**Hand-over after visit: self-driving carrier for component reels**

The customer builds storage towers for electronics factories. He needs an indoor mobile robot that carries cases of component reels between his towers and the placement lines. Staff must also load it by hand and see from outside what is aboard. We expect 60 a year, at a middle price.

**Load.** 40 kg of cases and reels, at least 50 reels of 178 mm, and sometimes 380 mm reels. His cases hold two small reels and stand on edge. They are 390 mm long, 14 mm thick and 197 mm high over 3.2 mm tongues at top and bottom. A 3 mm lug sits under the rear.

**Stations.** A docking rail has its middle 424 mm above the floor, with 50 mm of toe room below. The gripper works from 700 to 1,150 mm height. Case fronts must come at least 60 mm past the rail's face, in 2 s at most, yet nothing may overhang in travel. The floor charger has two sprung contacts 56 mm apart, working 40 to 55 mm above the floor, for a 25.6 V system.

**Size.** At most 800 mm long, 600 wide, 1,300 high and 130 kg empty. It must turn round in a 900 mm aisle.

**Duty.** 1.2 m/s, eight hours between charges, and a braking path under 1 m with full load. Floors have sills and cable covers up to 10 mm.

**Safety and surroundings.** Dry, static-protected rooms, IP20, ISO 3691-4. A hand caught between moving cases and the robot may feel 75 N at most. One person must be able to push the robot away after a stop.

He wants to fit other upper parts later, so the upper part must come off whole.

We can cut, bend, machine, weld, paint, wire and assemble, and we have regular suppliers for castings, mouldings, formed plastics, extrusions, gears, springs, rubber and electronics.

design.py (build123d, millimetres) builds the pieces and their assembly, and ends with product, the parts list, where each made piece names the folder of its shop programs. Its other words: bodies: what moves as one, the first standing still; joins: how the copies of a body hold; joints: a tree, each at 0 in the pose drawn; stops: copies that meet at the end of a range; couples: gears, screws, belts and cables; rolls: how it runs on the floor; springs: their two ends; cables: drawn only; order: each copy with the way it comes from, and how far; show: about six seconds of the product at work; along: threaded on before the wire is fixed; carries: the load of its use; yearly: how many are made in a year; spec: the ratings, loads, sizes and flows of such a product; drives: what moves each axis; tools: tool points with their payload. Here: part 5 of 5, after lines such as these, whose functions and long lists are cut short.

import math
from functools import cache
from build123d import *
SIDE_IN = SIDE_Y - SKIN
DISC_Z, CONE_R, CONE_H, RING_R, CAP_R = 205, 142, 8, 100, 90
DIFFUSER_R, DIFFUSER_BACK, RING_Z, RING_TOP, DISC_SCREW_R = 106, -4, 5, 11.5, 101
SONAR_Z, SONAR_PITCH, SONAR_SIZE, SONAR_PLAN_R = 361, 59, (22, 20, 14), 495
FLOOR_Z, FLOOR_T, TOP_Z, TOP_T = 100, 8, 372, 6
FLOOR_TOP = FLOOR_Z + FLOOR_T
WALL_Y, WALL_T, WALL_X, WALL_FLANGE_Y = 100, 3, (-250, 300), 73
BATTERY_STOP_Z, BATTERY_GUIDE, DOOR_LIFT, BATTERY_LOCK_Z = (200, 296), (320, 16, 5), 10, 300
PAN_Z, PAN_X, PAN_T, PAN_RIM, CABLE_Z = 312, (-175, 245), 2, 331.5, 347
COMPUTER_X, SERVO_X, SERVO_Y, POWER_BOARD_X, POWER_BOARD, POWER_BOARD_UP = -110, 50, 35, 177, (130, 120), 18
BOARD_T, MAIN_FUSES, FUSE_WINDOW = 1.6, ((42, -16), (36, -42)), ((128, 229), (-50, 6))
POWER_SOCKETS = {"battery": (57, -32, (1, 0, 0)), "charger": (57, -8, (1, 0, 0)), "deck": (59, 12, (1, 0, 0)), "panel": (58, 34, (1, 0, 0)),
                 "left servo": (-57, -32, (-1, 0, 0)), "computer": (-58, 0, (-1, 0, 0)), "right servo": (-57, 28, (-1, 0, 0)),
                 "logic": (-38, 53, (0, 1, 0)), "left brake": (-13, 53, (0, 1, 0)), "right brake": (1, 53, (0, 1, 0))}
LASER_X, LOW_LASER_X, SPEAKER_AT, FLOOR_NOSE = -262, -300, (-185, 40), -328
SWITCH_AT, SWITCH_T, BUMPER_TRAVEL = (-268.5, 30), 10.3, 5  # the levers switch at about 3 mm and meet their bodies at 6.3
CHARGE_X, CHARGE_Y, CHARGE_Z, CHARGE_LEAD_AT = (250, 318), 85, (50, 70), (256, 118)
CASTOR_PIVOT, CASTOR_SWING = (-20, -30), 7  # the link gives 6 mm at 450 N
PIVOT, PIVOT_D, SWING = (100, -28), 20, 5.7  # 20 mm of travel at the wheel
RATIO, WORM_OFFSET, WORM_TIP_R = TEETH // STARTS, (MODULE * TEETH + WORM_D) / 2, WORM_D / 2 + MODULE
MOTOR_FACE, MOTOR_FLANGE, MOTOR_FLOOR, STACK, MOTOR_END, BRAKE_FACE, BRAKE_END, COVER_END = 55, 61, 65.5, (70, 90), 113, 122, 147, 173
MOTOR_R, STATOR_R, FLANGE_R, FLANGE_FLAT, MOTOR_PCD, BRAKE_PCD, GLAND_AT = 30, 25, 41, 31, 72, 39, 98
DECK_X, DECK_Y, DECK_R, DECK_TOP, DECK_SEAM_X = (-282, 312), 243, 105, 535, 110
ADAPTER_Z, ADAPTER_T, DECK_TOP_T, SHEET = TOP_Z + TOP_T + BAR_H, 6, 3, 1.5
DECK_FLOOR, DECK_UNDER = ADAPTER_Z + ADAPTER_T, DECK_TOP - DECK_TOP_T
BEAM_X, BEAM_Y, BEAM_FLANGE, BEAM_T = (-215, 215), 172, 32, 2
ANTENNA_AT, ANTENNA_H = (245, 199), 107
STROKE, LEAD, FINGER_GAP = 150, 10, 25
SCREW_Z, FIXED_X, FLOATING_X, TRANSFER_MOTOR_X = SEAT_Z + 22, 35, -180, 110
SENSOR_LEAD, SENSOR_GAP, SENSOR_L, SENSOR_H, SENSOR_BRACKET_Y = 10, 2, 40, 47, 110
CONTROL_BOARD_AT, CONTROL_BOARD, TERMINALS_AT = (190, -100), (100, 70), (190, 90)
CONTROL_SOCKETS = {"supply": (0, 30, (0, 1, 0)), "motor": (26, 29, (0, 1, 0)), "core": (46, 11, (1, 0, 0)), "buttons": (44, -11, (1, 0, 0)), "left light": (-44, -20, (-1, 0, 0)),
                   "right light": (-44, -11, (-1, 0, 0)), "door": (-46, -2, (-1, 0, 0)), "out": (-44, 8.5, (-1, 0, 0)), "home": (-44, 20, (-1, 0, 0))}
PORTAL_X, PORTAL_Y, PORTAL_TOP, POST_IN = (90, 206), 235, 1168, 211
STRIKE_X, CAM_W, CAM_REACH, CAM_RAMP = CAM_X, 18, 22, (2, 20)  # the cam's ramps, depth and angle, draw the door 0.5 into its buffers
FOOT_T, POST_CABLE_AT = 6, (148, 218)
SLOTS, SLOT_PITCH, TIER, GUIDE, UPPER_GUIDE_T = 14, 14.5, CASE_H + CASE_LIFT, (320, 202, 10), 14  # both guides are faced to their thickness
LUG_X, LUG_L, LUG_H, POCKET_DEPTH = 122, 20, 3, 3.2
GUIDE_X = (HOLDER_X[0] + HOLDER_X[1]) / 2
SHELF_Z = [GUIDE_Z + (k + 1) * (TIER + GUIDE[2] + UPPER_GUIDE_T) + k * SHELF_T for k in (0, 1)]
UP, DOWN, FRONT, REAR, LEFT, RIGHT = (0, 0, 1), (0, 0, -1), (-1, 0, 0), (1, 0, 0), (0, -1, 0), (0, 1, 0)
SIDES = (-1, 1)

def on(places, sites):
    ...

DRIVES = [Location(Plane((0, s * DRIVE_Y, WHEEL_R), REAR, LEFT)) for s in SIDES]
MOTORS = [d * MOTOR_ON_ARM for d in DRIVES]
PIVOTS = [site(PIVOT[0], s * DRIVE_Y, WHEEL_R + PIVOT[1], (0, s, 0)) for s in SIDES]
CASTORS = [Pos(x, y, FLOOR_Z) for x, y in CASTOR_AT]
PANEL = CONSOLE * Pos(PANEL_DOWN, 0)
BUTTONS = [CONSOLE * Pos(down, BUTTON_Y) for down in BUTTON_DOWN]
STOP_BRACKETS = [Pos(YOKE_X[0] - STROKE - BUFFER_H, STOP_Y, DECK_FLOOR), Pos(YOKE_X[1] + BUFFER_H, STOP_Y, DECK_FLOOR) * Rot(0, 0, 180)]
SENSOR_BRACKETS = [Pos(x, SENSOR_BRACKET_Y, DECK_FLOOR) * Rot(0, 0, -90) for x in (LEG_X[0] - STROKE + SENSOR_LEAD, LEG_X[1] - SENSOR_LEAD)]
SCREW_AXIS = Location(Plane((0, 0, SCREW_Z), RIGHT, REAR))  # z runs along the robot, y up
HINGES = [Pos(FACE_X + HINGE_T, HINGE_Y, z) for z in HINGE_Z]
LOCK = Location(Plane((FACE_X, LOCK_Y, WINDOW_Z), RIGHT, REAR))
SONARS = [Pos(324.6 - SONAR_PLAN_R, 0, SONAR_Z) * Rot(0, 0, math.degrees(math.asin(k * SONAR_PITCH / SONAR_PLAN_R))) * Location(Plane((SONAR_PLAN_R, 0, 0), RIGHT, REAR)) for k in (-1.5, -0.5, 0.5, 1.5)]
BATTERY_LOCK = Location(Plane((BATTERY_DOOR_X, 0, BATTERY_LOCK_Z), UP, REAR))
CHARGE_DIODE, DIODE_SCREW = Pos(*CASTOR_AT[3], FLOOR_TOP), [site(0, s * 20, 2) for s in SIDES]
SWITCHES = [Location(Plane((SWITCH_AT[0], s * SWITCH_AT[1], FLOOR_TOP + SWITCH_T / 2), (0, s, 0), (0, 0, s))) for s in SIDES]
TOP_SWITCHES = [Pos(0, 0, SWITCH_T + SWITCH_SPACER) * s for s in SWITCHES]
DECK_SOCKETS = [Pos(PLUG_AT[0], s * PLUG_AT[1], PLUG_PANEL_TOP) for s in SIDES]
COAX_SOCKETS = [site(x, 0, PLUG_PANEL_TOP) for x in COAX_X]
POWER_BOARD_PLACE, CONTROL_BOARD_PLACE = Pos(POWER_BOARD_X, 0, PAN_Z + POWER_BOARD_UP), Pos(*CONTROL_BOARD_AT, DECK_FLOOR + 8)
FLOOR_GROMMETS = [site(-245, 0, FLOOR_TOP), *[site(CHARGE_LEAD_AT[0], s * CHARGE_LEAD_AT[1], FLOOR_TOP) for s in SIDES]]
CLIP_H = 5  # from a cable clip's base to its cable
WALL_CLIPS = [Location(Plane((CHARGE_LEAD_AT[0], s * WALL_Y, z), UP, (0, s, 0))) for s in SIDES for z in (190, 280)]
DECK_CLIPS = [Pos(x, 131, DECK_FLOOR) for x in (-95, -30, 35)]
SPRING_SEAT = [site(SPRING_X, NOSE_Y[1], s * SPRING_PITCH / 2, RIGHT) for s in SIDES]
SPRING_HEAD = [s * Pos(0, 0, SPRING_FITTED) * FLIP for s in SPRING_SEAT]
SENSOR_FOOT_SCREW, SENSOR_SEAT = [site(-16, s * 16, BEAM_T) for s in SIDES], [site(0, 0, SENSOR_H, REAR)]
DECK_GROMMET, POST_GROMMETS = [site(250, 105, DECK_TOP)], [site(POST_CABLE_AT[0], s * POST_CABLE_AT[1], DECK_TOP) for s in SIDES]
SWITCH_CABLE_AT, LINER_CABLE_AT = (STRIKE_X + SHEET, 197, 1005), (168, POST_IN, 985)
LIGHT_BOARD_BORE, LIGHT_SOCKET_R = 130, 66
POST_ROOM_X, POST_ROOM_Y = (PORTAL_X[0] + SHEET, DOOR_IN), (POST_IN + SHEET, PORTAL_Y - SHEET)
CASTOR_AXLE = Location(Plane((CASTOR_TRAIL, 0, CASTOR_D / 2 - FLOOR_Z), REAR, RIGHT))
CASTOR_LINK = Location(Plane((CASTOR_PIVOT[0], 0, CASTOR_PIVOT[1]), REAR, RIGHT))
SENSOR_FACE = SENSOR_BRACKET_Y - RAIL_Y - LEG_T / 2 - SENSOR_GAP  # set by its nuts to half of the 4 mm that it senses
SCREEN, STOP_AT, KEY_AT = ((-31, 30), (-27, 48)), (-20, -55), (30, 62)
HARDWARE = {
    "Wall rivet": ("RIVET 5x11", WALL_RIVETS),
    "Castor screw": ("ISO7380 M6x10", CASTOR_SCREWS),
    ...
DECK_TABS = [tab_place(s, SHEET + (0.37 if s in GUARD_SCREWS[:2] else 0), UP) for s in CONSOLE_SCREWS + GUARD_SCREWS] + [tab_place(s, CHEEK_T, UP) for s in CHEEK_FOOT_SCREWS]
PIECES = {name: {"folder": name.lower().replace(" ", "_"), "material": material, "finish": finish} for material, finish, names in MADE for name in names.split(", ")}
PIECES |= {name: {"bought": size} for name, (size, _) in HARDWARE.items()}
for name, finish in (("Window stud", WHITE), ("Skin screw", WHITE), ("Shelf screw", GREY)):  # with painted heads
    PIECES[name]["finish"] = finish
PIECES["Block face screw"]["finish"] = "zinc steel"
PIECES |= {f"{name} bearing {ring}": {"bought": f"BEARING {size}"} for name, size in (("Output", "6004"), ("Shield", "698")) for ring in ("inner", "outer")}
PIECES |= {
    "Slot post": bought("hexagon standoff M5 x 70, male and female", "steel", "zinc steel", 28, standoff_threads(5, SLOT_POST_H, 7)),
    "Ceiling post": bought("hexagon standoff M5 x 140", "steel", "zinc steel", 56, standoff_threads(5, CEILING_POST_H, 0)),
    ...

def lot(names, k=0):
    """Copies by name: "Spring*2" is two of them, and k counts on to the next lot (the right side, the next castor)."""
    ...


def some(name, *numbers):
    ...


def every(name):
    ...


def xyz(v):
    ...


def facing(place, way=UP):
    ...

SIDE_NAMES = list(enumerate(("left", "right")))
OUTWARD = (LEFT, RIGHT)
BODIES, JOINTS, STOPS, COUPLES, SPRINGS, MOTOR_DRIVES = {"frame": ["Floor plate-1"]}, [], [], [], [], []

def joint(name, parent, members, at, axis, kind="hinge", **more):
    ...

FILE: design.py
for k, side in SIDE_NAMES:
    arm, wheel, rotor = f"{side} arm", f"{side} wheel", f"{side} rotor"
    joint(arm, "frame", lot("Swing arm, Pivot bush*2, Seal cap, Blind cap, Seal cap screw*4, Blind cap screw*4, Shaft seal, Tail bearing outer, Motor bearing outer, Shield bearing outer, Motor housing, Motor screw*4, Stator, End shield, "
                            "Shield screw*2, Brake body, Brake screw*3, Encoder, Motor cover, Motor cover screw*2, Gland*2", k) + some("Output bearing outer", k + 1, k + 3) + lot("Spring pilot*2", 2 * k),
          PIVOTS[k], RIGHT, range=[-SWING, SWING], holds_by="load")  # the floor holds it against its springs
    joint(wheel, arm, lot("Output shaft, Gear key, Wheel key, Worm wheel, Wheel spacer, Wheel rim, Tyre, Wheel screw", k) + some("Output bearing inner", k + 1, k + 3) + some("End washer", k + 3), DRIVES[k], LEFT)
    joint(rotor, arm, lot("Rotor shaft, Rotor, Worm, Worm pin, Tail bearing inner, Motor bearing inner, Shield bearing inner, Brake disc, Encoder magnet", k), MOTORS[k], facing(MOTORS[k]))
    STOPS += [{"joint": arm, "at": at, "between": [f"Swing arm-{k + 1}", buffer]} for at, buffer in zip((SWING, -SWING), lot("Buffer*2", k))]
    SPRINGS += [{"copy": copy, "from": [arm, xyz(DRIVES[k] * seat)], "to": ["frame", xyz(DRIVES[k] * head)]} for copy, seat, head in zip(lot("Spring*2", k), SPRING_SEAT, SPRING_HEAD)]
    COUPLES.append({"follows": rotor, "drive": wheel, "ratio": RATIO, "between": lot("Worm, Worm wheel", k), "unit": True})
    # 0.6 and 1.7 N m x 20 x 0.75; 2580 rpm gives 1.35 m/s; the brake gives 0.35 N m x 20 / 0.8 = 8.8 N m at the wheel
    MOTOR_DRIVES.append({"joint": wheel, "by": lot("Stator, Rotor", k), "rated": 8.8, "peak": 25, "speed": 774, "brake": True})
for k, place in enumerate(CASTORS):
    joint(f"castor {k + 1}", "frame", lot("Castor fork, Castor spring", k), place, UP)
    joint(f"castor link {k + 1}", f"castor {k + 1}", lot("Castor link", k), place * CASTOR_LINK, LEFT, range=[0, CASTOR_SWING], holds_by="load")  # the floor presses it against its rubber spring
    joint(f"castor wheel {k + 1}", f"castor link {k + 1}", lot("Castor wheel", k), place * CASTOR_AXLE, LEFT)
joint("transfer", "frame", lot("Carriage*4, Runner*2, Leg*2, Leg edge*2, Yoke, Ball nut, Holder floor, Holder wall left, Holder wall right, Stiffener*2, Holder rib*2, Holder rear rib*2, Shelf*2, Lower guide*2, Upper guide*2") + lot(f"Reel case*{SLOTS}")
      + [c for name in ("Runner screw", "Leg foot screw", "Leg head screw", "Yoke screw", "Ball nut screw", "Floor guide screw", "Shelf guide screw", "Roof guide screw", "Shelf screw", "Shelf nut", "Rib screw") for c in every(name)],
      SCREW_AXIS, FRONT, "slide", range=[0, STROKE])
joint("ball screw", "frame", lot("Ball screw, Screw lock nut, Coupling, Transfer motor shaft"), SCREW_AXIS, REAR)
joint("door", "frame", lot("Door, Window frame, Window pane, Window retainer, Hinge door leaf*2, Lock barrel, Lock nut, Door switch magnet") + lot("Handle, Handle cap*2", 1)
      + [c for name in ("Door hinge screw", "Door hinge nut", "Door handle screw", "Door handle nut", "Window stud", "Window nut", "Pane screw") for c in every(name)],
      HINGES[0], DOWN, range=[0, 180], after={"lock": 90}, holds_by="hand")
joint("lock", "door", lot("Lock wing, Lock cam, Cam washer, Cam screw"), LOCK, REAR, range=[0, 90], holds_by=lot("Lock barrel, Lock wing"))
joint("battery lock", "frame", lot("Battery lock cylinder") + lot("Lock cam, Cam washer, Cam screw", 1), BATTERY_LOCK, REAR, range=[0, 90], holds_by=lot("Battery lock barrel, Battery lock cylinder"))
STOPS += [{"joint": "transfer", "at": at, "between": ["Yoke-1", buffer]} for at, buffer in ((STROKE, "Buffer-7"), (0, "Buffer-8"))]
STOPS += [{"joint": "door", "at": 0, "between": ["Door-1", "Buffer-9"]}, {"joint": "door", "at": 180, "between": lot("Hinge door leaf, Hinge post leaf")}]
COUPLES.append({"follows": "ball screw", "drive": "transfer", "ratio": 360 / LEAD, "between": lot("Ball screw, Ball nut"), "unit": True})
# 0.16 N m per ampere, after the losses of motor and gear, on a lead of 10, efficiency 0.9. A resistor at the driver holds the current to 0.58 A both ways:
# that is 53 N, under the 75 N that a hand may be caught with. The loaded holder runs with about 15 N, and 21 N bring it to speed in 0.25 s.
# It moves at 100 mm/s outward and 20 mm/s homeward, and the driver cuts the current when the encoder shows that it is held up.
MOTOR_DRIVES.append({"joint": "transfer", "by": lot("Transfer motor, Transfer motor shaft"), "rated": 53, "peak": 53, "speed": 100, "brake": True})

# ---------------------------------------------------------------- joins
# Glue on stator and rotor is retaining compound; clips, strips, encoders and the door's magnet are self-adhesive.
JOINS = []


def join(kind, members, hosts):
    """The members are shared out evenly among the hosts."""
    members, hosts = (lot(v) if isinstance(v, str) else v for v in (members, hosts))
    JOINS.extend([m, hosts[i * len(hosts) // len(members)], kind] for i, m in enumerate(members))


WALLS = "Tunnel wall left, Tunnel wall right"
for name, hosts in {"Bar nut": WALLS, "Drive stud": WALLS, "Drive screw nut": WALLS, "Battery door nut": WALLS, "Battery buffer nut": "Battery door", "Pan nut": "Core pan", "Battery guide nut": "Core pan",
                    "Battery stop nut": "Battery stop", "Power board standoff": "Core pan", "Bar dowel": "Payload bar*2", "Long beam nut": "Long beam*2", "Cross beam nut": "Cross beam*2", "Skin nut": "Skin bracket*2",
                    "Dock nut": ["Cross beam-1"], "Deck handle nut": ["Cross beam-2"], "Door handle nut": "Door",
                    "Post hinge nut": "Portal", "Door hinge nut": "Door", "Window stud": "Door", "Door buffer nut": "Lock liner", "Door switch nut": "Lock liner", "Shelf nut": "Shelf*2"}.items():
    join("press", every(name), hosts)
for k, side in SIDE_NAMES:
    for kind, members, host in (
            ("press", "Pivot bush*2, Tail bearing outer", "Swing arm"), ("press", "Shaft seal, Output bearing outer", "Seal cap"), ("press", "Output bearing inner", "Output shaft"),
            ("press", "Motor bearing outer", "Motor housing"), ("press", "Motor bearing inner, Shield bearing inner", "Rotor shaft"),
            ("press", "Worm pin", "Worm"), ("glue", "Stator", "Motor housing"), ("glue", "Rotor, Encoder magnet", "Rotor shaft"), ("glue", "Encoder", "Brake body"), ("glue", "Tyre", "Wheel rim"),
            ("glue", "Disc cap", "Diffuser"), ("glue", "Light lens, Light strip", "Post cap"), ("weld", "Post cap, Post foot", ("Hinge liner", "Lock liner")[k])):
        join(kind, lot(members, k), lot(host, 0 if "liner" in host else k))
    join("press", some("Output bearing outer", k + 3), lot("Blind cap", k))
    join("press", some("Output bearing inner", k + 3), lot("Output shaft", k))
    join("press", lot("Spring pilot*2", 2 * k), lot("Swing arm", k))
    join("press", lot("Spring pilot*2", 2 * k + 1), f"Drive bracket {side}")
    join("weld", lot("Pivot pin", k), f"Drive bracket {side}")
    join("glue", lot("Diffuser, Slot end", k) + some("Magnet block", 2 * k + 1, 2 * k + 2, 3 * k + 5, 3 * k + 6), f"Side cover {side}")
    join("glue", some("Magnet block", 3 * k + 7), lot("Hatch", k))
    join("glue", f"Low lug {side}, High lug {side}", f"Corner cover {side}")
    join("weld", lot("Stiffener", k) + ["Holder floor-1"], f"Holder wall {side}")
join("glue", every("Side magnet"), "Magnet block*10")
join("magnet", every("Side magnet") + every("Front magnet"), "Cover bracket*14")
join("glue", every("Front magnet"), "Front rib")
join("glue", "Front rib, Front ledge", "Front cover")
join("glue", every("Skin magnet"), "Skin rib low, Skin rib high")
join("magnet", every("Skin magnet"), "Battery door")
join("glue", "Skin rib low, Skin rib high", "Battery skin")
join("glue", "Bumper rib, Bumper top rib", "Bumper")
join("glue", "Sonar*4, Sonar band", "Sonar holder")
join("glue", "Door switch magnet", "Door")
join("glue", "Screen", "Operator panel")
join("glue", "Cable clip*4", WALLS)
join("glue", some("Cable clip", 5, 6, 7), "Adapter plate")
join("glue", "Floor grommet*3", "Floor plate")
join("glue", "Leg edge*2", "Leg*2")
join("press", "Handle cap*4", "Handle*2")
join("weld", "Baffle", "Slot floor")
join("weld", f"Deck rim*2, Deck tab*{len(DECK_TABS)}", "Deck top")
join("weld", "Console side*2", "Console")
join("weld", "Guard face", "Guard wall")
join("weld", "Hinge liner, Lock liner, Post foot*2, Post cap*2, Post tab*4", "Portal")
join("weld", ["Header-1"] * 2, "Hinge liner, Lock liner")
join("clamp", "Ball screw, Transfer motor shaft", "Coupling")
join("rests", f"Reel case*{SLOTS}", "Lower guide")

# ---------------------------------------------------------------- order of assembly
def put(members, way=UP, travel=60, k=0, then=None):
    moves = {"path": [[travel * c for c in way], list(then)]} if then else {"from": list(way), "travel": travel}
    return [{"put": lot(members, k) if isinstance(members, str) else members, **moves}]

def fit(name, k=0, lots=1, numbers=None, back=False, travel=0, then=None):
    """Steps for the k-th of so many equal lots of a fastener, each along its own axis."""
    size, sites = HARDWARE[name]
    count, ways = len(sites) // lots, {}
    for n in numbers or range(k * count + 1, (k + 1) * count + 1):
        ways.setdefault(tuple(facing(sites[n - 1], DOWN if back else UP)), []).append(f"{name}-{n}")
    length = float(size.split("x")[1]) if "x" in size else 10
    return [step for way, members in ways.items() for step in put(members, way, travel or length + 6, then=then)]


def from_the_side(name):
    """Under the top plate, through the openings of the side covers."""
    return [step for n, s in enumerate(HARDWARE[name][1]) for step in fit(name, numbers=[n + 1], travel=60, then=(-s.position.X / 2, math.copysign(150, s.position.Y), 0))]


def unit(name, steps, way=UP, travel=100, then=None):
    return [{"group": name, "steps": steps}, *put(["@" + name], way, travel, then=then)]


def against(way):
    return [-c + 0 for c in way]


def drive_module(k, side):
    """Motor and gearbox are built apart. The worm goes in last, and turns the wheel as a rack would."""
    out, axis, across_motor = OUTWARD[k], facing(MOTORS[k]), facing(MOTORS[k], RIGHT)
    back, inward = against(axis), against(OUTWARD[k])
    rotor = put("Rotor shaft", k=k) + put("Rotor", axis, 80, k) + put("Shield bearing inner, Shield bearing outer", axis, 40, k)
    motor = (put("Motor housing", k=k) + put("Stator", axis, 60, k) + put("Motor bearing inner, Motor bearing outer", back, 20, k) + unit(f"{side} rotor unit", rotor, axis, 100)
             + put("Worm", back, 30, k) + put("Worm pin", across_motor, 45, k) + put("End shield", axis, 40, k) + fit("Shield screw", k, 2) + put("Brake disc, Brake body", axis, 30, k) + fit("Brake screw", k, 2)
             + put("Encoder magnet, Encoder", axis, 30, k) + put("Motor cover", axis, 60, k) + fit("Motor cover screw", k, 2) + put("Gland", facing(MOTORS[k], REAR), 20, 2 * k) + put("Gland", axis, 20, 2 * k + 1))
    shaft = (put("Output shaft", k=k) + put("Gear key", UP, 20, k) + put("Worm wheel", inward, 50, k) + put("Output bearing inner, Output bearing outer", out, 60, k)
             + put("Output bearing inner, Output bearing outer", inward, 20, k + 2))
    gear_motor = (put("Swing arm", k=k) + put("Pivot bush", out, 20, 2 * k) + put("Pivot bush", inward, 20, 2 * k + 1) + put("Spring pilot*2", UP, 12, 2 * k) + put("Tail bearing inner, Tail bearing outer", axis, 100, k)
                  + put("Blind cap", inward, 30, k) + fit("Blind cap screw", k, 2) + unit(f"{side} shaft unit", shaft, out, 70) + put("Seal cap", out, 60, k) + fit("Seal cap screw", k, 2)
                  + put("Shaft seal", out, 50, k) + put("Wheel spacer", out, 50, k) + unit(f"{side} motor", motor, axis, 100) + fit("Motor screw", k, 2))
    return (put(f"Drive bracket {side}") + put("Pivot pin", out, 60, k) + put("Spring pilot*2", DOWN, 15, 2 * k + 1) + put("Buffer", DOWN, 15, 2 * k) + put("Buffer", UP, 15, 2 * k + 1)
            + unit(f"{side} gear motor", gear_motor, out, 80) + put("End washer", out, 10, k) + fit("Pivot screw", k, 2) + put("Spring*2", FRONT, 60, k) + put("Wheel key", UP, 15, k)
            + unit(f"{side} wheel unit", put("Wheel rim", k=k) + put("Tyre", inward, 60, k), out, 50) + put("End washer", out, 30, k + 2) + fit("Wheel screw", k, 2))


def cam(k):
    return put("Lock cam", FRONT, 20, k) + put("Cam washer", FRONT, 20, k) + fit("Cam screw", k, 2)


def with_magnets(numbers, inward):
    return put(some("Magnet block", *numbers), inward, 20) + fit("Side magnet", numbers=numbers)


ORDER = put("Floor plate") + put("Floor grommet*3", UP, 15) + put("Pivot beam", DOWN, 20) + fit("Pivot beam screw")
for k, side in SIDE_NAMES:
    ORDER += unit(f"{side} wall", put(f"Tunnel wall {side}") + fit("Bar nut", k, 2) + fit("Drive stud", k, 2, back=True) + fit("Drive screw nut", k, 2) + fit("Battery door nut", k, 2)
                  + put("Battery door screw*2", REAR, 12, k) + put("Grommet*2, Cable clip*2, Drive socket", OUTWARD[k], 20, k) + fit("Socket screw", k, 4), UP, 30)
ORDER += fit("Wall rivet") + unit("battery stop unit", put("Battery stop") + fit("Battery stop nut"), FRONT, 160) + fit("Battery stop screw")
for k in range(len(CASTORS)):
    ORDER += put("Castor plate, Castor fork, Castor spring, Castor link, Castor wheel", DOWN, 30, k)
ORDER += (fit("Castor screw", travel=110) + put("Charge post*4", DOWN, 20)
          + unit("contact block", put("Charge block") + put("Charge contact*2", DOWN, 10) + fit("Contact screw") + fit("Block face screw"), DOWN, 30) + fit("Charge block screw")
          + put("Low laser", DOWN, 20) + fit("Low laser screw") + put("Low laser guard", DOWN, 50) + fit("Laser guard screw", travel=60)
          + put("Speaker*2, Bumper switch*2, Bumper mount*4, Battery rail*2, Cover bracket*4, Charge diode", UP, 40)
          + put("Switch spacer*4", UP, 20) + put("Bumper switch*2", UP, 20, 1) + fit("Switch screw") + fit("Speaker screw") + fit("Diode screw") + fit("Battery rail screw") + fit("Low bracket screw") + put("Slot post*4", UP, 20)
          + unit("bumper unit", put("Bumper") + put("Bumper rib", REAR, 150)
                 + unit("top rib unit", put("Bumper top rib") + put("Bumper mount*2", UP, 15, 2) + fit("Top mount nut"), REAR, 150), FRONT, 160) + fit("Bumper screw")
          + unit("slot tray", put("Slot floor") + put("Baffle", UP, 20), UP, 3.3, (-220, 0, 0)) + fit("Slot floor screw") + fit("Top mount washer") + fit("Top mount screw")
          + unit("core", put("Core pan") + fit("Pan nut") + fit("Battery guide nut") + fit("Power board standoff", back=True) + put("Computer, Servo drive*2, Power board") + fit("Core screw") + fit("Power board screw")
                 + put("Battery guide*2", DOWN, 20) + fit("Battery guide screw"), REAR, 490) + fit("Pan screw")
          + unit("lid", put("Top plate") + put(some("Cover bracket", *range(5, 15)), DOWN, 20) + fit("High bracket screw"), UP, 50) + put("Payload bar*2", UP, 20) + fit("Bar screw") + fit("Bar dowel")
          + unit("laser unit", put("Slot ceiling") + put("Laser") + fit("Laser screw") + put("Ceiling post*4", UP, 20) + fit("Ceiling screw"), FRONT, 250) + fit("Ceiling post screw"))
for k, side in SIDE_NAMES:
    ORDER += (unit(f"{side} drive module", drive_module(k, side), OUTWARD[k], 160) + fit("Drive nut washer", k, 2) + fit("Drive nut", k, 2) + fit("Drive screw washer", k, 2) + fit("Drive screw", k, 2)
              + put("Drive plug", OUTWARD[k], 20, k))
for k, side in SIDE_NAMES:
    ORDER += unit(f"{side} corner", put(f"Corner cover {side}") + put(f"Low lug {side}, High lug {side}", FRONT, 120), REAR, 150)
ORDER += (unit("sonar unit", put("Sonar band") + put("Sonar holder", FRONT, 150) + [s for k, at in enumerate(SONARS) for s in put("Sonar", facing(at), 30, k)], REAR, 150)
          + fit("Low lug screw") + from_the_side("High lug screw") + fit("Sonar screw", travel=45)
          + put("Battery", REAR, 440) + unit("battery door unit", put("Battery door") + fit("Battery buffer nut") + put("Buffer*2", FRONT, 15, 2)
                                             + put("Battery lock barrel, Battery lock cylinder", REAR, 30) + put("Lock nut", FRONT, 30, 1) + cam(1), UP, DOOR_LIFT, (80, 0, 0))
          + unit("battery skin unit", put("Battery skin") + put("Skin rib low, Skin rib high", FRONT, 50) + fit("Skin magnet"), REAR, 50)
          + unit("front cover unit", put("Front cover") + put("Front rib, Front ledge", REAR, 150) + fit("Front magnet"), FRONT, 150)
          + unit("plug panel unit", put("Plug panel") + put("Deck socket*2", UP, 20) + fit("Socket screw", 1, 2) + put("Coax socket*2", DOWN, 20) + fit("Coax nut"), UP, 70) + fit("Plug panel screw")
          + put("Core cover", UP, 20) + fit("Core cover screw")
          + put("Adapter plate", UP, 20) + fit("Adapter washer") + fit("Adapter screw") + put(lot("Deck plug*2") + some("Cable clip", 5, 6, 7), UP, 35))
for k, side in SIDE_NAMES:
    out, inward = OUTWARD[k], OUTWARD[1 - k]
    ORDER += (unit(f"{side} side", put(f"Side cover {side}") + put("Diffuser", inward, 20, k) + put("Disc cap", out, 20, k) + put("Light board", inward, 20, k) + fit("Light board screw", k, 2) + put("Slot end", inward, 20, k)
                   + with_magnets((2 * k + 1, 2 * k + 2, 3 * k + 5, 3 * k + 6), inward), out, 30)
              + unit(f"{side} hatch", put("Hatch", k=k) + with_magnets((3 * k + 7,), inward), out, 30))
for k, place in enumerate(STOP_BRACKETS):
    ORDER += (unit(f"end stop {k + 1}", put("Stop bracket", k=k) + put("Buffer", facing(place, REAR), 15, k + 6))
              + unit(f"skin bracket {k + 1}", put("Skin bracket", k=k) + fit("Skin nut", k, 2), UP, 20))
ORDER += put("Skin bracket*2", UP, 20, 1) + put("Terminal rail, Board post*4", UP, 20) + put("Control board", UP, 20) + fit("Control board screw") + fit("Deck fitting screw", travel=80) + fit("Stop screw", travel=80)
for k, side in SIDE_NAMES:
    ORDER += put("Rail, Carriage*2", UP, 20, k) + fit("Rail screw", k, 2) + unit(f"{side} leg", put("Runner", k=k) + put("Leg", UP, 20, k) + put("Leg edge", FRONT, 20, k) + fit("Leg foot screw", k, 2), UP, 20) + fit("Runner screw", k, 2)
ORDER += (unit("screw unit", put("Ball screw, Ball nut") + put("Yoke", FRONT, 220) + fit("Ball nut screw") + put("Floating support", FRONT, 30) + put("Fixed support", REAR, 60) + put("Screw lock nut", REAR, 40)
               + put("Coupling", REAR, 30), UP, 320) + fit("Yoke screw") + fit("Support washer") + fit("Support screw")
          + unit("transfer motor unit", put("Motor bracket") + put("Transfer motor, Transfer motor shaft", REAR, 30) + fit("Transfer motor screw"), REAR, 30, (0, 0, 320)) + fit("Motor bracket screw", travel=320))
for k in range(len(SENSOR_BRACKETS)):
    ORDER += unit(f"sensor unit {k + 1}", put("Sensor bracket", k=k) + put("End sensor", RIGHT, 30, k) + fit("Sensor nut", k, 2, travel=25), UP, 320)
ORDER += fit("Sensor bracket screw", travel=320)
for k, side in SIDE_NAMES:
    ORDER += unit(f"long beam {k + 1}", put("Long beam", k=k) + fit("Long beam nut", k, 2), UP, 20)
    ORDER += unit(f"cross beam {k + 1}", put("Cross beam", k=k) + fit("Cross beam nut", k, 2) + fit(("Dock nut", "Deck handle nut")[k]), UP, 20)
ORDER += (fit("Beam screw")
          + unit("deck lid", put("Deck top") + put("Deck rim", LEFT, 120) + put("Deck rim", RIGHT, 120, 1) + put(f"Deck tab*{len(DECK_TABS)}", UP, 20) + put("Console grommet", UP, 15) + put("Post grommet*2", UP, 15) + put("Antenna*2", UP, 20) + fit("Antenna nut"), UP, 200)
          + fit("Deck top screw")
          + unit("guard", put("Guard wall") + put("Guard face", UP, 180), UP, 40) + fit("Guard screw")
          + unit("holder", put("Holder floor") + put("Holder wall left", LEFT, 20) + put("Holder wall right", RIGHT, 20) + put("Stiffener", LEFT, 20) + put("Stiffener", RIGHT, 20, 1)
                 + put("Holder rib, Holder rear rib", LEFT, 20) + put("Holder rib, Holder rear rib", RIGHT, 20, 1) + fit("Rib screw", travel=40, then=(0, 0, 450)), UP, 20) + fit("Leg head screw")
          + put("Lower guide", FRONT, 340) + fit("Floor guide screw")
          + unit("middle shelf", put("Shelf") + fit("Shelf nut", 0, 2) + put("Upper guide", DOWN, 30) + put("Lower guide", UP, 30, 1) + fit("Shelf guide screw"), FRONT, 340)
          + unit("roof", put("Shelf", k=1) + fit("Shelf nut", 1, 2) + put("Upper guide", DOWN, 30, 1) + fit("Roof guide screw"), UP, 50) + fit("Shelf screw")
          + unit("portal unit", put("Portal") + fit("Post hinge nut") + put("Hinge liner", UP, 640)
                 + unit("strike", put("Lock liner") + fit("Door buffer nut") + fit("Door switch nut") + put("Liner grommet", LEFT, 8) + put("Liner grommet", REAR, 8, 1), UP, 640) + put("Post foot*2", DOWN, 20) + put("Post cap*2", UP, 20) + put("Header", UP, 40) + put("Post tab*4", FRONT, 20)
                 + put("Light strip*2", UP, 10) + put("Light lens*2", UP, 10) + put("Buffer*2", REAR, 30, 4) + put("Door switch", REAR, 30) + fit("Door switch screw"), UP, 640) + fit("Portal screw", travel=200, then=(-450, 0, 0))
          + put("Cheek left", LEFT, 100) + put("Cheek right", RIGHT, 100) + fit("Cheek screw")
          + unit("console unit", put("Console") + put("Console side", LEFT, 10) + put("Console side", RIGHT, 10, 1) + put("Operator panel, Screen, Stop button, On key, Off key, Brake key", facing(PANEL), 30) + fit("Panel stud nut")
                 + put("Push button*3", facing(PANEL), 25) + put("Button nut*3", facing(PANEL, DOWN), 20), UP, 40) + fit("Console screw")
          + put("Front skin", DOWN, 6, then=(-420, 0, 0)) + put("Rear skin", DOWN, 6, then=(230, 0, 0)) + fit("Skin screw")  # the deck stays open until portal and console are plugged in
          + put("Dock buffer*2", FRONT, 30) + put("Dock sleeve*4", FRONT, 65) + fit("Dock washer", travel=65) + fit("Dock screw", travel=65) + put("Handle", REAR, 20) + fit("Deck handle screw", travel=50) + put("Handle cap*2", REAR, 15)
          + put(f"Reel case*{SLOTS}", (1, 0, 1), POCKET_DEPTH, then=(420, 0, 0))
          + unit("door unit", put("Door") + fit("Door hinge nut") + fit("Window stud", back=True) + fit("Door handle nut") + put("Handle", REAR, 20, 1) + fit("Door handle screw", travel=50) + put("Handle cap*2", REAR, 15, 1)
                 + unit("window", put("Window frame") + put("Window pane", FRONT, 20) + put("Window retainer", FRONT, 20) + fit("Pane screw"), FRONT, 30) + fit("Window nut")
                 + put("Lock barrel, Lock wing", REAR, 30) + put("Lock nut", FRONT, 30) + put("Door switch magnet", FRONT, 20)
                 + put("Hinge post leaf, Hinge door leaf", REAR, 20) + put("Hinge post leaf, Hinge door leaf", REAR, 20, 1) + fit("Door hinge screw"), REAR, 110) + fit("Post hinge screw") + cam(0))

# ---------------------------------------------------------------- cables
CABLES = []


def cable(d, *points, finish="black rubber", arm=None, carried=0):
    """Points are (x, y, z), or (x, y, z, way); the first few may ride on a swing arm."""
    at = [Vector(*p[:3]) for p in points]
    ways = [(b - a).normalized() for a, b in zip(at, at[1:])]
    through = [[arm if i < carried else "frame", xyz(at[i]), list(p[3]) if len(p) > 3 else xyz((a + b).normalized())] for i, (p, a, b) in enumerate(zip(points, [ways[0], *ways], [*ways, ways[-1]]))]
    CABLES.append({"d": d, "finish": finish, "through": through})


def on_motor(k, x, z, way=UP):
    return (*xyz(MOTORS[k] * Pos(x, 0, z)), facing(MOTORS[k], way))


def socket(board, sockets, name, shift=0):
    """Where a lead enters a terminal of a board."""
    x, y, way = sockets[name]
    return (*xyz(board * Pos(x + 5 * way[0] - shift * way[1], y + 5 * way[1] + shift * way[0], BOARD_T + 5)), way)


def power(name, shift=0):
    return socket(POWER_BOARD_PLACE, POWER_SOCKETS, name, shift)


def control(name, shift=0):
    return socket(CONTROL_BOARD_PLACE, CONTROL_SOCKETS, name, shift)


def below(socket, dx=0):
    """Where a lead meets the back of one of the plug panel's sockets."""
    return (*xyz(socket * Pos(dx, 0, -13)), UP)


def above(socket, dx=0, high=68):
    return (*xyz(socket * Pos(dx, 0, high)), UP)


def up_the_front(y):
    """Behind the laser's slot, then round the pan's front edge to the computer."""
    return (-122, y, 180, UP), (-122, y, 235, UP), (CORE_FRONT - 22, y, 305, UP), (CORE_FRONT, y, 330, REAR)


def over_the_core(y, z=348):
    return (225, y, OVER_CORE, FRONT), (SERVO_X - 40, y, OVER_CORE, FRONT), (CORE_REAR, y, z, FRONT)


def into_console(dx, dy):
    x, y, z = xyz(DECK_GROMMET[0])
    return (x + dx, y + dy, z - 12, UP), (x + dx, y + dy, z + 3, UP)


def behind_panel(place, depth):
    return (*xyz(place * Pos(0, 0, -depth)), facing(place))


CORE_FRONT, CORE_REAR, OVER_CORE = COMPUTER_X - 60, COMPUTER_X + 60, 363
cable(9, power("battery"), (266, -20, 300, DOWN), (266, -20, 282, DOWN), finish="red rubber")
cable(5, (266, 20, 282, UP), (266, 20, 325, UP), *over_the_core(4))
cable(5, power("computer"), (CORE_REAR, 0, 327, FRONT))
cable(6, power("logic"), (125, 78, 345, FRONT), (95, 30, 350), (SERVO_X - 30, 18, 347, FRONT), (CORE_REAR, 18, 342, FRONT))
cable(6, (LASER_X + 51, 0, 325, REAR), (CORE_FRONT, 0, 345, REAR))
cable(4, (LOW_LASER_X + 25, 0, 84, REAR), (-245, 0, FLOOR_Z - 2, UP), (-245, 0, FLOOR_TOP + 2, UP), (-215, 0, 140, REAR), (-155, 0, 140, REAR), *up_the_front(0))
for k, side in SIDE_NAMES:
    s, inward, arm, plug_y = SIDES[k], OUTWARD[1 - k], f"{side} arm", SIDES[k] * (WALL_Y + 68)
    # The charging leads rise outside the tunnel, clear of the battery's way; the right one passes through the diode.
    from_contact = [(283, s * 28, CHARGE_Z[0], UP), (283, s * 28, 68, UP), (281, s * 60, 84, OUTWARD[k]), (268, s * 100, 82), (*xyz(FLOOR_GROMMETS[k + 1] * Pos(0, 0, -10)), UP), (*xyz(FLOOR_GROMMETS[k + 1] * Pos(0, 0, 2)), UP)]
    to_board = [*[(*xyz(clip * Pos(0, 0, CLIP_H)), UP) for clip in WALL_CLIPS[2 * k:2 * k + 2]], (CHARGE_LEAD_AT[0], s * 125, 330, UP), (CHARGE_LEAD_AT[0], s * 103, CABLE_Z, inward),
                (CHARGE_LEAD_AT[0] + 8, s * 70, 346, inward), (264, power("charger")[1] + s * 18, 342, inward), (*power("charger", -s * 4.8)[:3], FRONT)]
    if k:
        cable(4, *from_contact, (245, 135, 128), (*xyz(CHARGE_DIODE * Pos(25, -8, 9)), FRONT), finish="red rubber")
        cable(4, (*xyz(CHARGE_DIODE * Pos(25, 8, 9)), REAR), (248, 145, 145), *to_board, finish="red rubber")
    else:
        cable(4, *from_contact, *to_board)
    cable(7, power(f"{side} servo"), (SERVO_X + 36, power(f"{side} servo")[1], 327, FRONT), finish="red rubber")
    cable(3, power(f"{side} brake"), (150 + 14 * k, 82, 346, UP), (130, s * 20 + 30, OVER_CORE, FRONT), (95, s * 51, 352, FRONT), (SERVO_X + 16, s * 51, 347, FRONT))
    cable(4, (CORE_REAR, s * SERVO_Y, 330, REAR), (SERVO_X - 36, s * SERVO_Y, 330, REAR))
    cable(6.5, on_motor(k, 22, GLAND_AT, REAR), on_motor(k, MOTOR_R + 21, GLAND_AT, REAR), (-20, s * 150, 280, UP), (SERVO_X - 30, s * 200, 338, REAR), (SERVO_X - 4, plug_y, CABLE_Z, inward),
          finish="orange rubber", arm=arm, carried=2)
    for d, start, x, z in ((4, [on_motor(k, -1.4, BRAKE_END + 9)], -1.4, CABLE_Z + 2), (2.5, [on_motor(k, 21.5, BRAKE_END), on_motor(k, 13, BRAKE_END + 13, FRONT)], 2, CABLE_Z - 3)):
        cable(d, *start, on_motor(k, x, COVER_END - 5), on_motor(k, x, COVER_END + 21), (122, s * 160, 305, UP), (SERVO_X + 35, s * 195, z - 8, FRONT), (SERVO_X + 4, plug_y, z, inward), arm=arm, carried=len(start) + 2)
    for d, dx, z in ((6.5, -4, CABLE_Z), (4, 4, CABLE_Z + 2), (2.5, 4, CABLE_Z - 3)):
        cable(d, (SERVO_X + dx, s * (WALL_Y - 12), z, inward), (SERVO_X + dx, s * 59, z, inward))
    cable(4, (0, s * (SIDE_IN + DIFFUSER_BACK + 2.5), DISC_Z + LIGHT_SOCKET_R, DOWN), (-8, s * 215, 250, inward), (-60, s * 190, 300, UP), (COMPUTER_X, s * 125, CABLE_Z, inward), (COMPUTER_X, s * 55, 347, inward))
    cable(3, (*xyz(SWITCHES[k] * Pos(-9, -15)), REAR), (-215, s * 24, 146, REAR), (-150, s * 22, 146, REAR), *up_the_front(s * 22))
    cable(2, (*xyz(SWITCHES[k] * Pos(21.9, -1.5)), OUTWARD[k]), (SWITCH_AT[0] + 4, s * 66, 136, UP), (*xyz(TOP_SWITCHES[k] * Pos(21.9, -1.5)), inward))
    cable(3, (*xyz(TOP_SWITCHES[k] * Pos(-9, -15)), REAR), (-215, s * 18, 152, REAR), (-150, s * 18, 152, REAR), *up_the_front(s * 18))
    cable(3, (SPEAKER_AT[0], s * SPEAKER_AT[1], FLOOR_TOP + 24, UP), (-155, s * 40, 156, REAR), *up_the_front(s * 40))
    cable(3, (*below(COAX_SOCKETS[k])[:3], DOWN), *over_the_core(s * 10, 352))
    cable(3, above(COAX_SOCKETS[k], high=9), above(COAX_SOCKETS[k], high=75), (250, s * 60, 505, OUTWARD[k]), (ANTENNA_AT[0], s * 150, 480, OUTWARD[k]), (ANTENNA_AT[0], s * ANTENNA_AT[1], DECK_TOP - 12, UP))
    post = (POST_CABLE_AT[0] - 2, s * POST_CABLE_AT[1])
    lead = [(120, -50, 450), (140, 20, 478, RIGHT)] if k else [(115, -135, 435)]
    cable(3, control(f"{side} light"), *lead, (post[0], s * BEAM_Y, 475, OUTWARD[k]), (*post, DECK_UNDER - 5, UP), (*post, 560, UP), (POST_CABLE_AT[0], s * sum(POST_ROOM_Y) / 2, PORTAL_TOP, UP))
for at, y in zip(SONARS, (-32, -24, 24, 32)):
    cable(3, (*xyz(at * Pos(0, 0, -SONAR_SIZE[2])), facing(at, DOWN)), (*xyz(at * Pos(0, 0, -42)), facing(at, DOWN)), *over_the_core(y))
TERMINALS_REAR = TERMINALS_AT[0] + 26
cable(6, power("deck"), (268, -8, 340, LEFT), below(DECK_SOCKETS[0], 3), finish="red rubber")
cable(5, (*below(DECK_SOCKETS[0], -4)[:3], DOWN), *over_the_core(-17))
cable(5, power("panel"), below(DECK_SOCKETS[1], 4))
cable(6, (*below(DECK_SOCKETS[1], -3)[:3], DOWN), *over_the_core(17, 352))
cable(6, above(DECK_SOCKETS[0], -3), (235, 0, 490, RIGHT), (245, 66, 460, DOWN), (TERMINALS_REAR, 66, 435, FRONT), finish="red rubber")
cable(6, (TERMINALS_AT[0], TERMINALS_AT[1] - 36, 435, LEFT), (190, 0, 452, LEFT), (*control("supply")[:3], LEFT), finish="red rubber")
cable(5, above(DECK_SOCKETS[0], 4), (265, -65, 480, LEFT), (272, -89, 440, DOWN), (*control("core")[:3], FRONT))
cable(6, above(DECK_SOCKETS[1], -3), (246, 70, 485), *into_console(-5, -5), (238, 50, 558), behind_panel(PANEL, 20))
cable(5, above(DECK_SOCKETS[1], 4), (258, 72, 480), *into_console(5, -5), (235, 20, 562, LEFT), behind_panel(PANEL * Pos(*STOP_AT), 20))
for k, (button, dx) in enumerate(zip(BUTTONS, (-4.5, 0, 4.5))):
    cable(3, control("buttons", 3.5 * k - 3.5), (280, -60 + 4 * k, 470), (262, 60 + 4 * k, 485), *into_console(dx, 4), behind_panel(button, 15))
cable(4, control("motor"), (220, -45, 440, UP), (226, -20, 458, RIGHT), (235, 0, 438, DOWN), (TRANSFER_MOTOR_X + 112, 0, SCREW_Z, FRONT))
cable(3, control("door"), (118, -45, 455), (136, 20, 482, RIGHT), (POST_CABLE_AT[0] + 2, BEAM_Y, 480, RIGHT), (POST_CABLE_AT[0] + 2, POST_CABLE_AT[1], DECK_UNDER - 5, UP), (POST_CABLE_AT[0] + 2, POST_CABLE_AT[1], 560, UP),
      (LINER_CABLE_AT[0], 226, 965, UP), (*LINER_CABLE_AT, LEFT), (172, 198, 996), (*SWITCH_CABLE_AT, REAR), (199, 197, 1016, UP), (STRIKE_X + SHEET + 3, 197, 1032, UP))
OUT_SENSOR, HOME_SENSOR = (xyz(s * Pos(0, 0, SENSOR_FACE - SENSOR_L)) for s in on(SENSOR_BRACKETS, SENSOR_SEAT))
cable(3, (*HOME_SENSOR, RIGHT), (122, 154, 448, REAR), (144, 125, 450, LEFT), (143, 20, 460, LEFT), (135, -30, 448), (125, -62, 422), (*control("home")[:3], REAR))
cable(3, (*OUT_SENSOR, RIGHT), (-140, 154, 436, REAR), *[(*xyz(clip * Pos(0, 0, CLIP_H)), REAR) for clip in DECK_CLIPS], (85, 148, 415, REAR), (122, 148, 420, REAR), (145, 115, 425, LEFT), (134, 20, 452, LEFT),
      (123, -42, 439), (122, -78, 424), (*control("out")[:3], REAR))

product = {
    "name": "Autonomous reel carrier",
    "yearly": 60,
    "pieces": PIECES,
    "bodies": BODIES,
    "joins": JOINS,
    "joints": JOINTS,
    "stops": STOPS,
    "couples": COUPLES,
    "springs": SPRINGS,
    "drives": MOTOR_DRIVES,
    "tools": [{"on": "Holder floor-1", "at": [GUIDE_X, 0, SHELF_Z[0]], "payload_kg": 40}],
    "rolls": {"along": list(FRONT), "wheels": [[f"{side} wheel", f"Tyre-{k + 1}"] for k, side in SIDE_NAMES] + [[f"castor wheel {k + 1}", f"Castor wheel-{k + 1}"] for k in range(len(CASTORS))]},
    "carries": [{"on": ["Lower guide-1", "Lower guide-2"], "newtons": 400}],
    # The mass is an estimate: base 62 kg, top module 43 kg, cases 7 kg.
    "spec": {"grams": 112000, "size": [None, 500, None], "volts": 25.6, "ip": 20},
    # Battery rail: 25.6 V, 60 A, from the pack to the power board; the dock's contacts feed it through a diode, which keeps them dead, and a 30 A fuse.
    # Computer rail: 25.6 V, 5 A fuse, behind the main relay. The On key, in series with the key switch, pulls that in, and the computer holds it
    #   until the Off key has shut it down; then nothing draws on the pack. The computer feeds and reads both lasers, 4 sonars, 4 bumper switches,
    #   2 speakers, 2 light discs (5 V, 2 A at most, and data each), the panel, 2 antennas and the battery's data lead; a lead to each servo drive carries bus and logic supply.
    # Stop loop: each of the stop button's two contacts lies in the self-hold of a force-guided stop relay, which only the On key pulls in again.
    #   Each channel feeds the coils of a power relay and of a force-guided run relay, which the safety logic switches and reads back.
    #   Both stop relays and both run relays, in series, feed the brake rail, the drives' torque-off inputs and the precharge. So the button
    #   closes the brakes and cuts drives and transfer with no firmware in the way; and for the laser's protective field or the bumper the safety logic
    #   drops the run relays, which takes off the torque and closes the brakes whatever the bus and the servo drives do, and then the power relays.
    # Brake rail: 25.6 V, 0.5 A, from these relays, or from the panel's brake key while it is held; each servo drive switches it to its brake (0.25 A).
    # Drive rail: 25.6 V, 40 A fuse, through two power relays in series, to the two servo drives (30 A peak in the motor, set to draw 15 A at most).
    #   Only the power stages hang on it, so 15 ohms charge it to 96 % before the safety logic closes the power relays.
    #   They open one after the other, and the fall of the voltage behind each shows that it is not welded. A diode across each
    #   leaves braking current its way to the pack. Three cables leave each module in one plug: motor with Hall sensors, encoder, and brake.
    # Deck rail: 25.6 V, 5 A fuse, off the drive rail, by the terminal rail and a 2.5 A fuse to the control board's bridge for the transfer motor
    #   (0.58 A at most) and to its brake. The brake key frees this brake too, so that the holder can be pushed by hand after a stop.
    # Deck logic: 25.6 V, 0.15 A, off the computer rail, by a 1 A fuse to the control board, which drives the 2 light strips and reads the transfer's encoder,
    #   2 end sensors, the door switch and 3 buttons; it stays alive in every stop.
    #   The transfer runs only with the door shut, and the robot travels only with the door shut and the holder drawn in.
    # The top module is plugged in at the plug panel: deck rail, deck logic, brake key and bus; panel, stop loop and keys; two antennas.
    "cables": CABLES,
    "order": ORDER,
    "show": [
        {"light": True, "seconds": 0.3},
        {"move": {"roll": 500}, "seconds": 1.6},
        {"move": {"transfer": STROKE}, "seconds": 1.75},
        {"move": {"transfer": 0}, "seconds": 8},
        {"move": {"roll": 0}, "seconds": 1.2},
        {"move": {"lock": 90}, "seconds": 0.4},
        {"move": {"door": 110}, "seconds": 1},
    ],
}
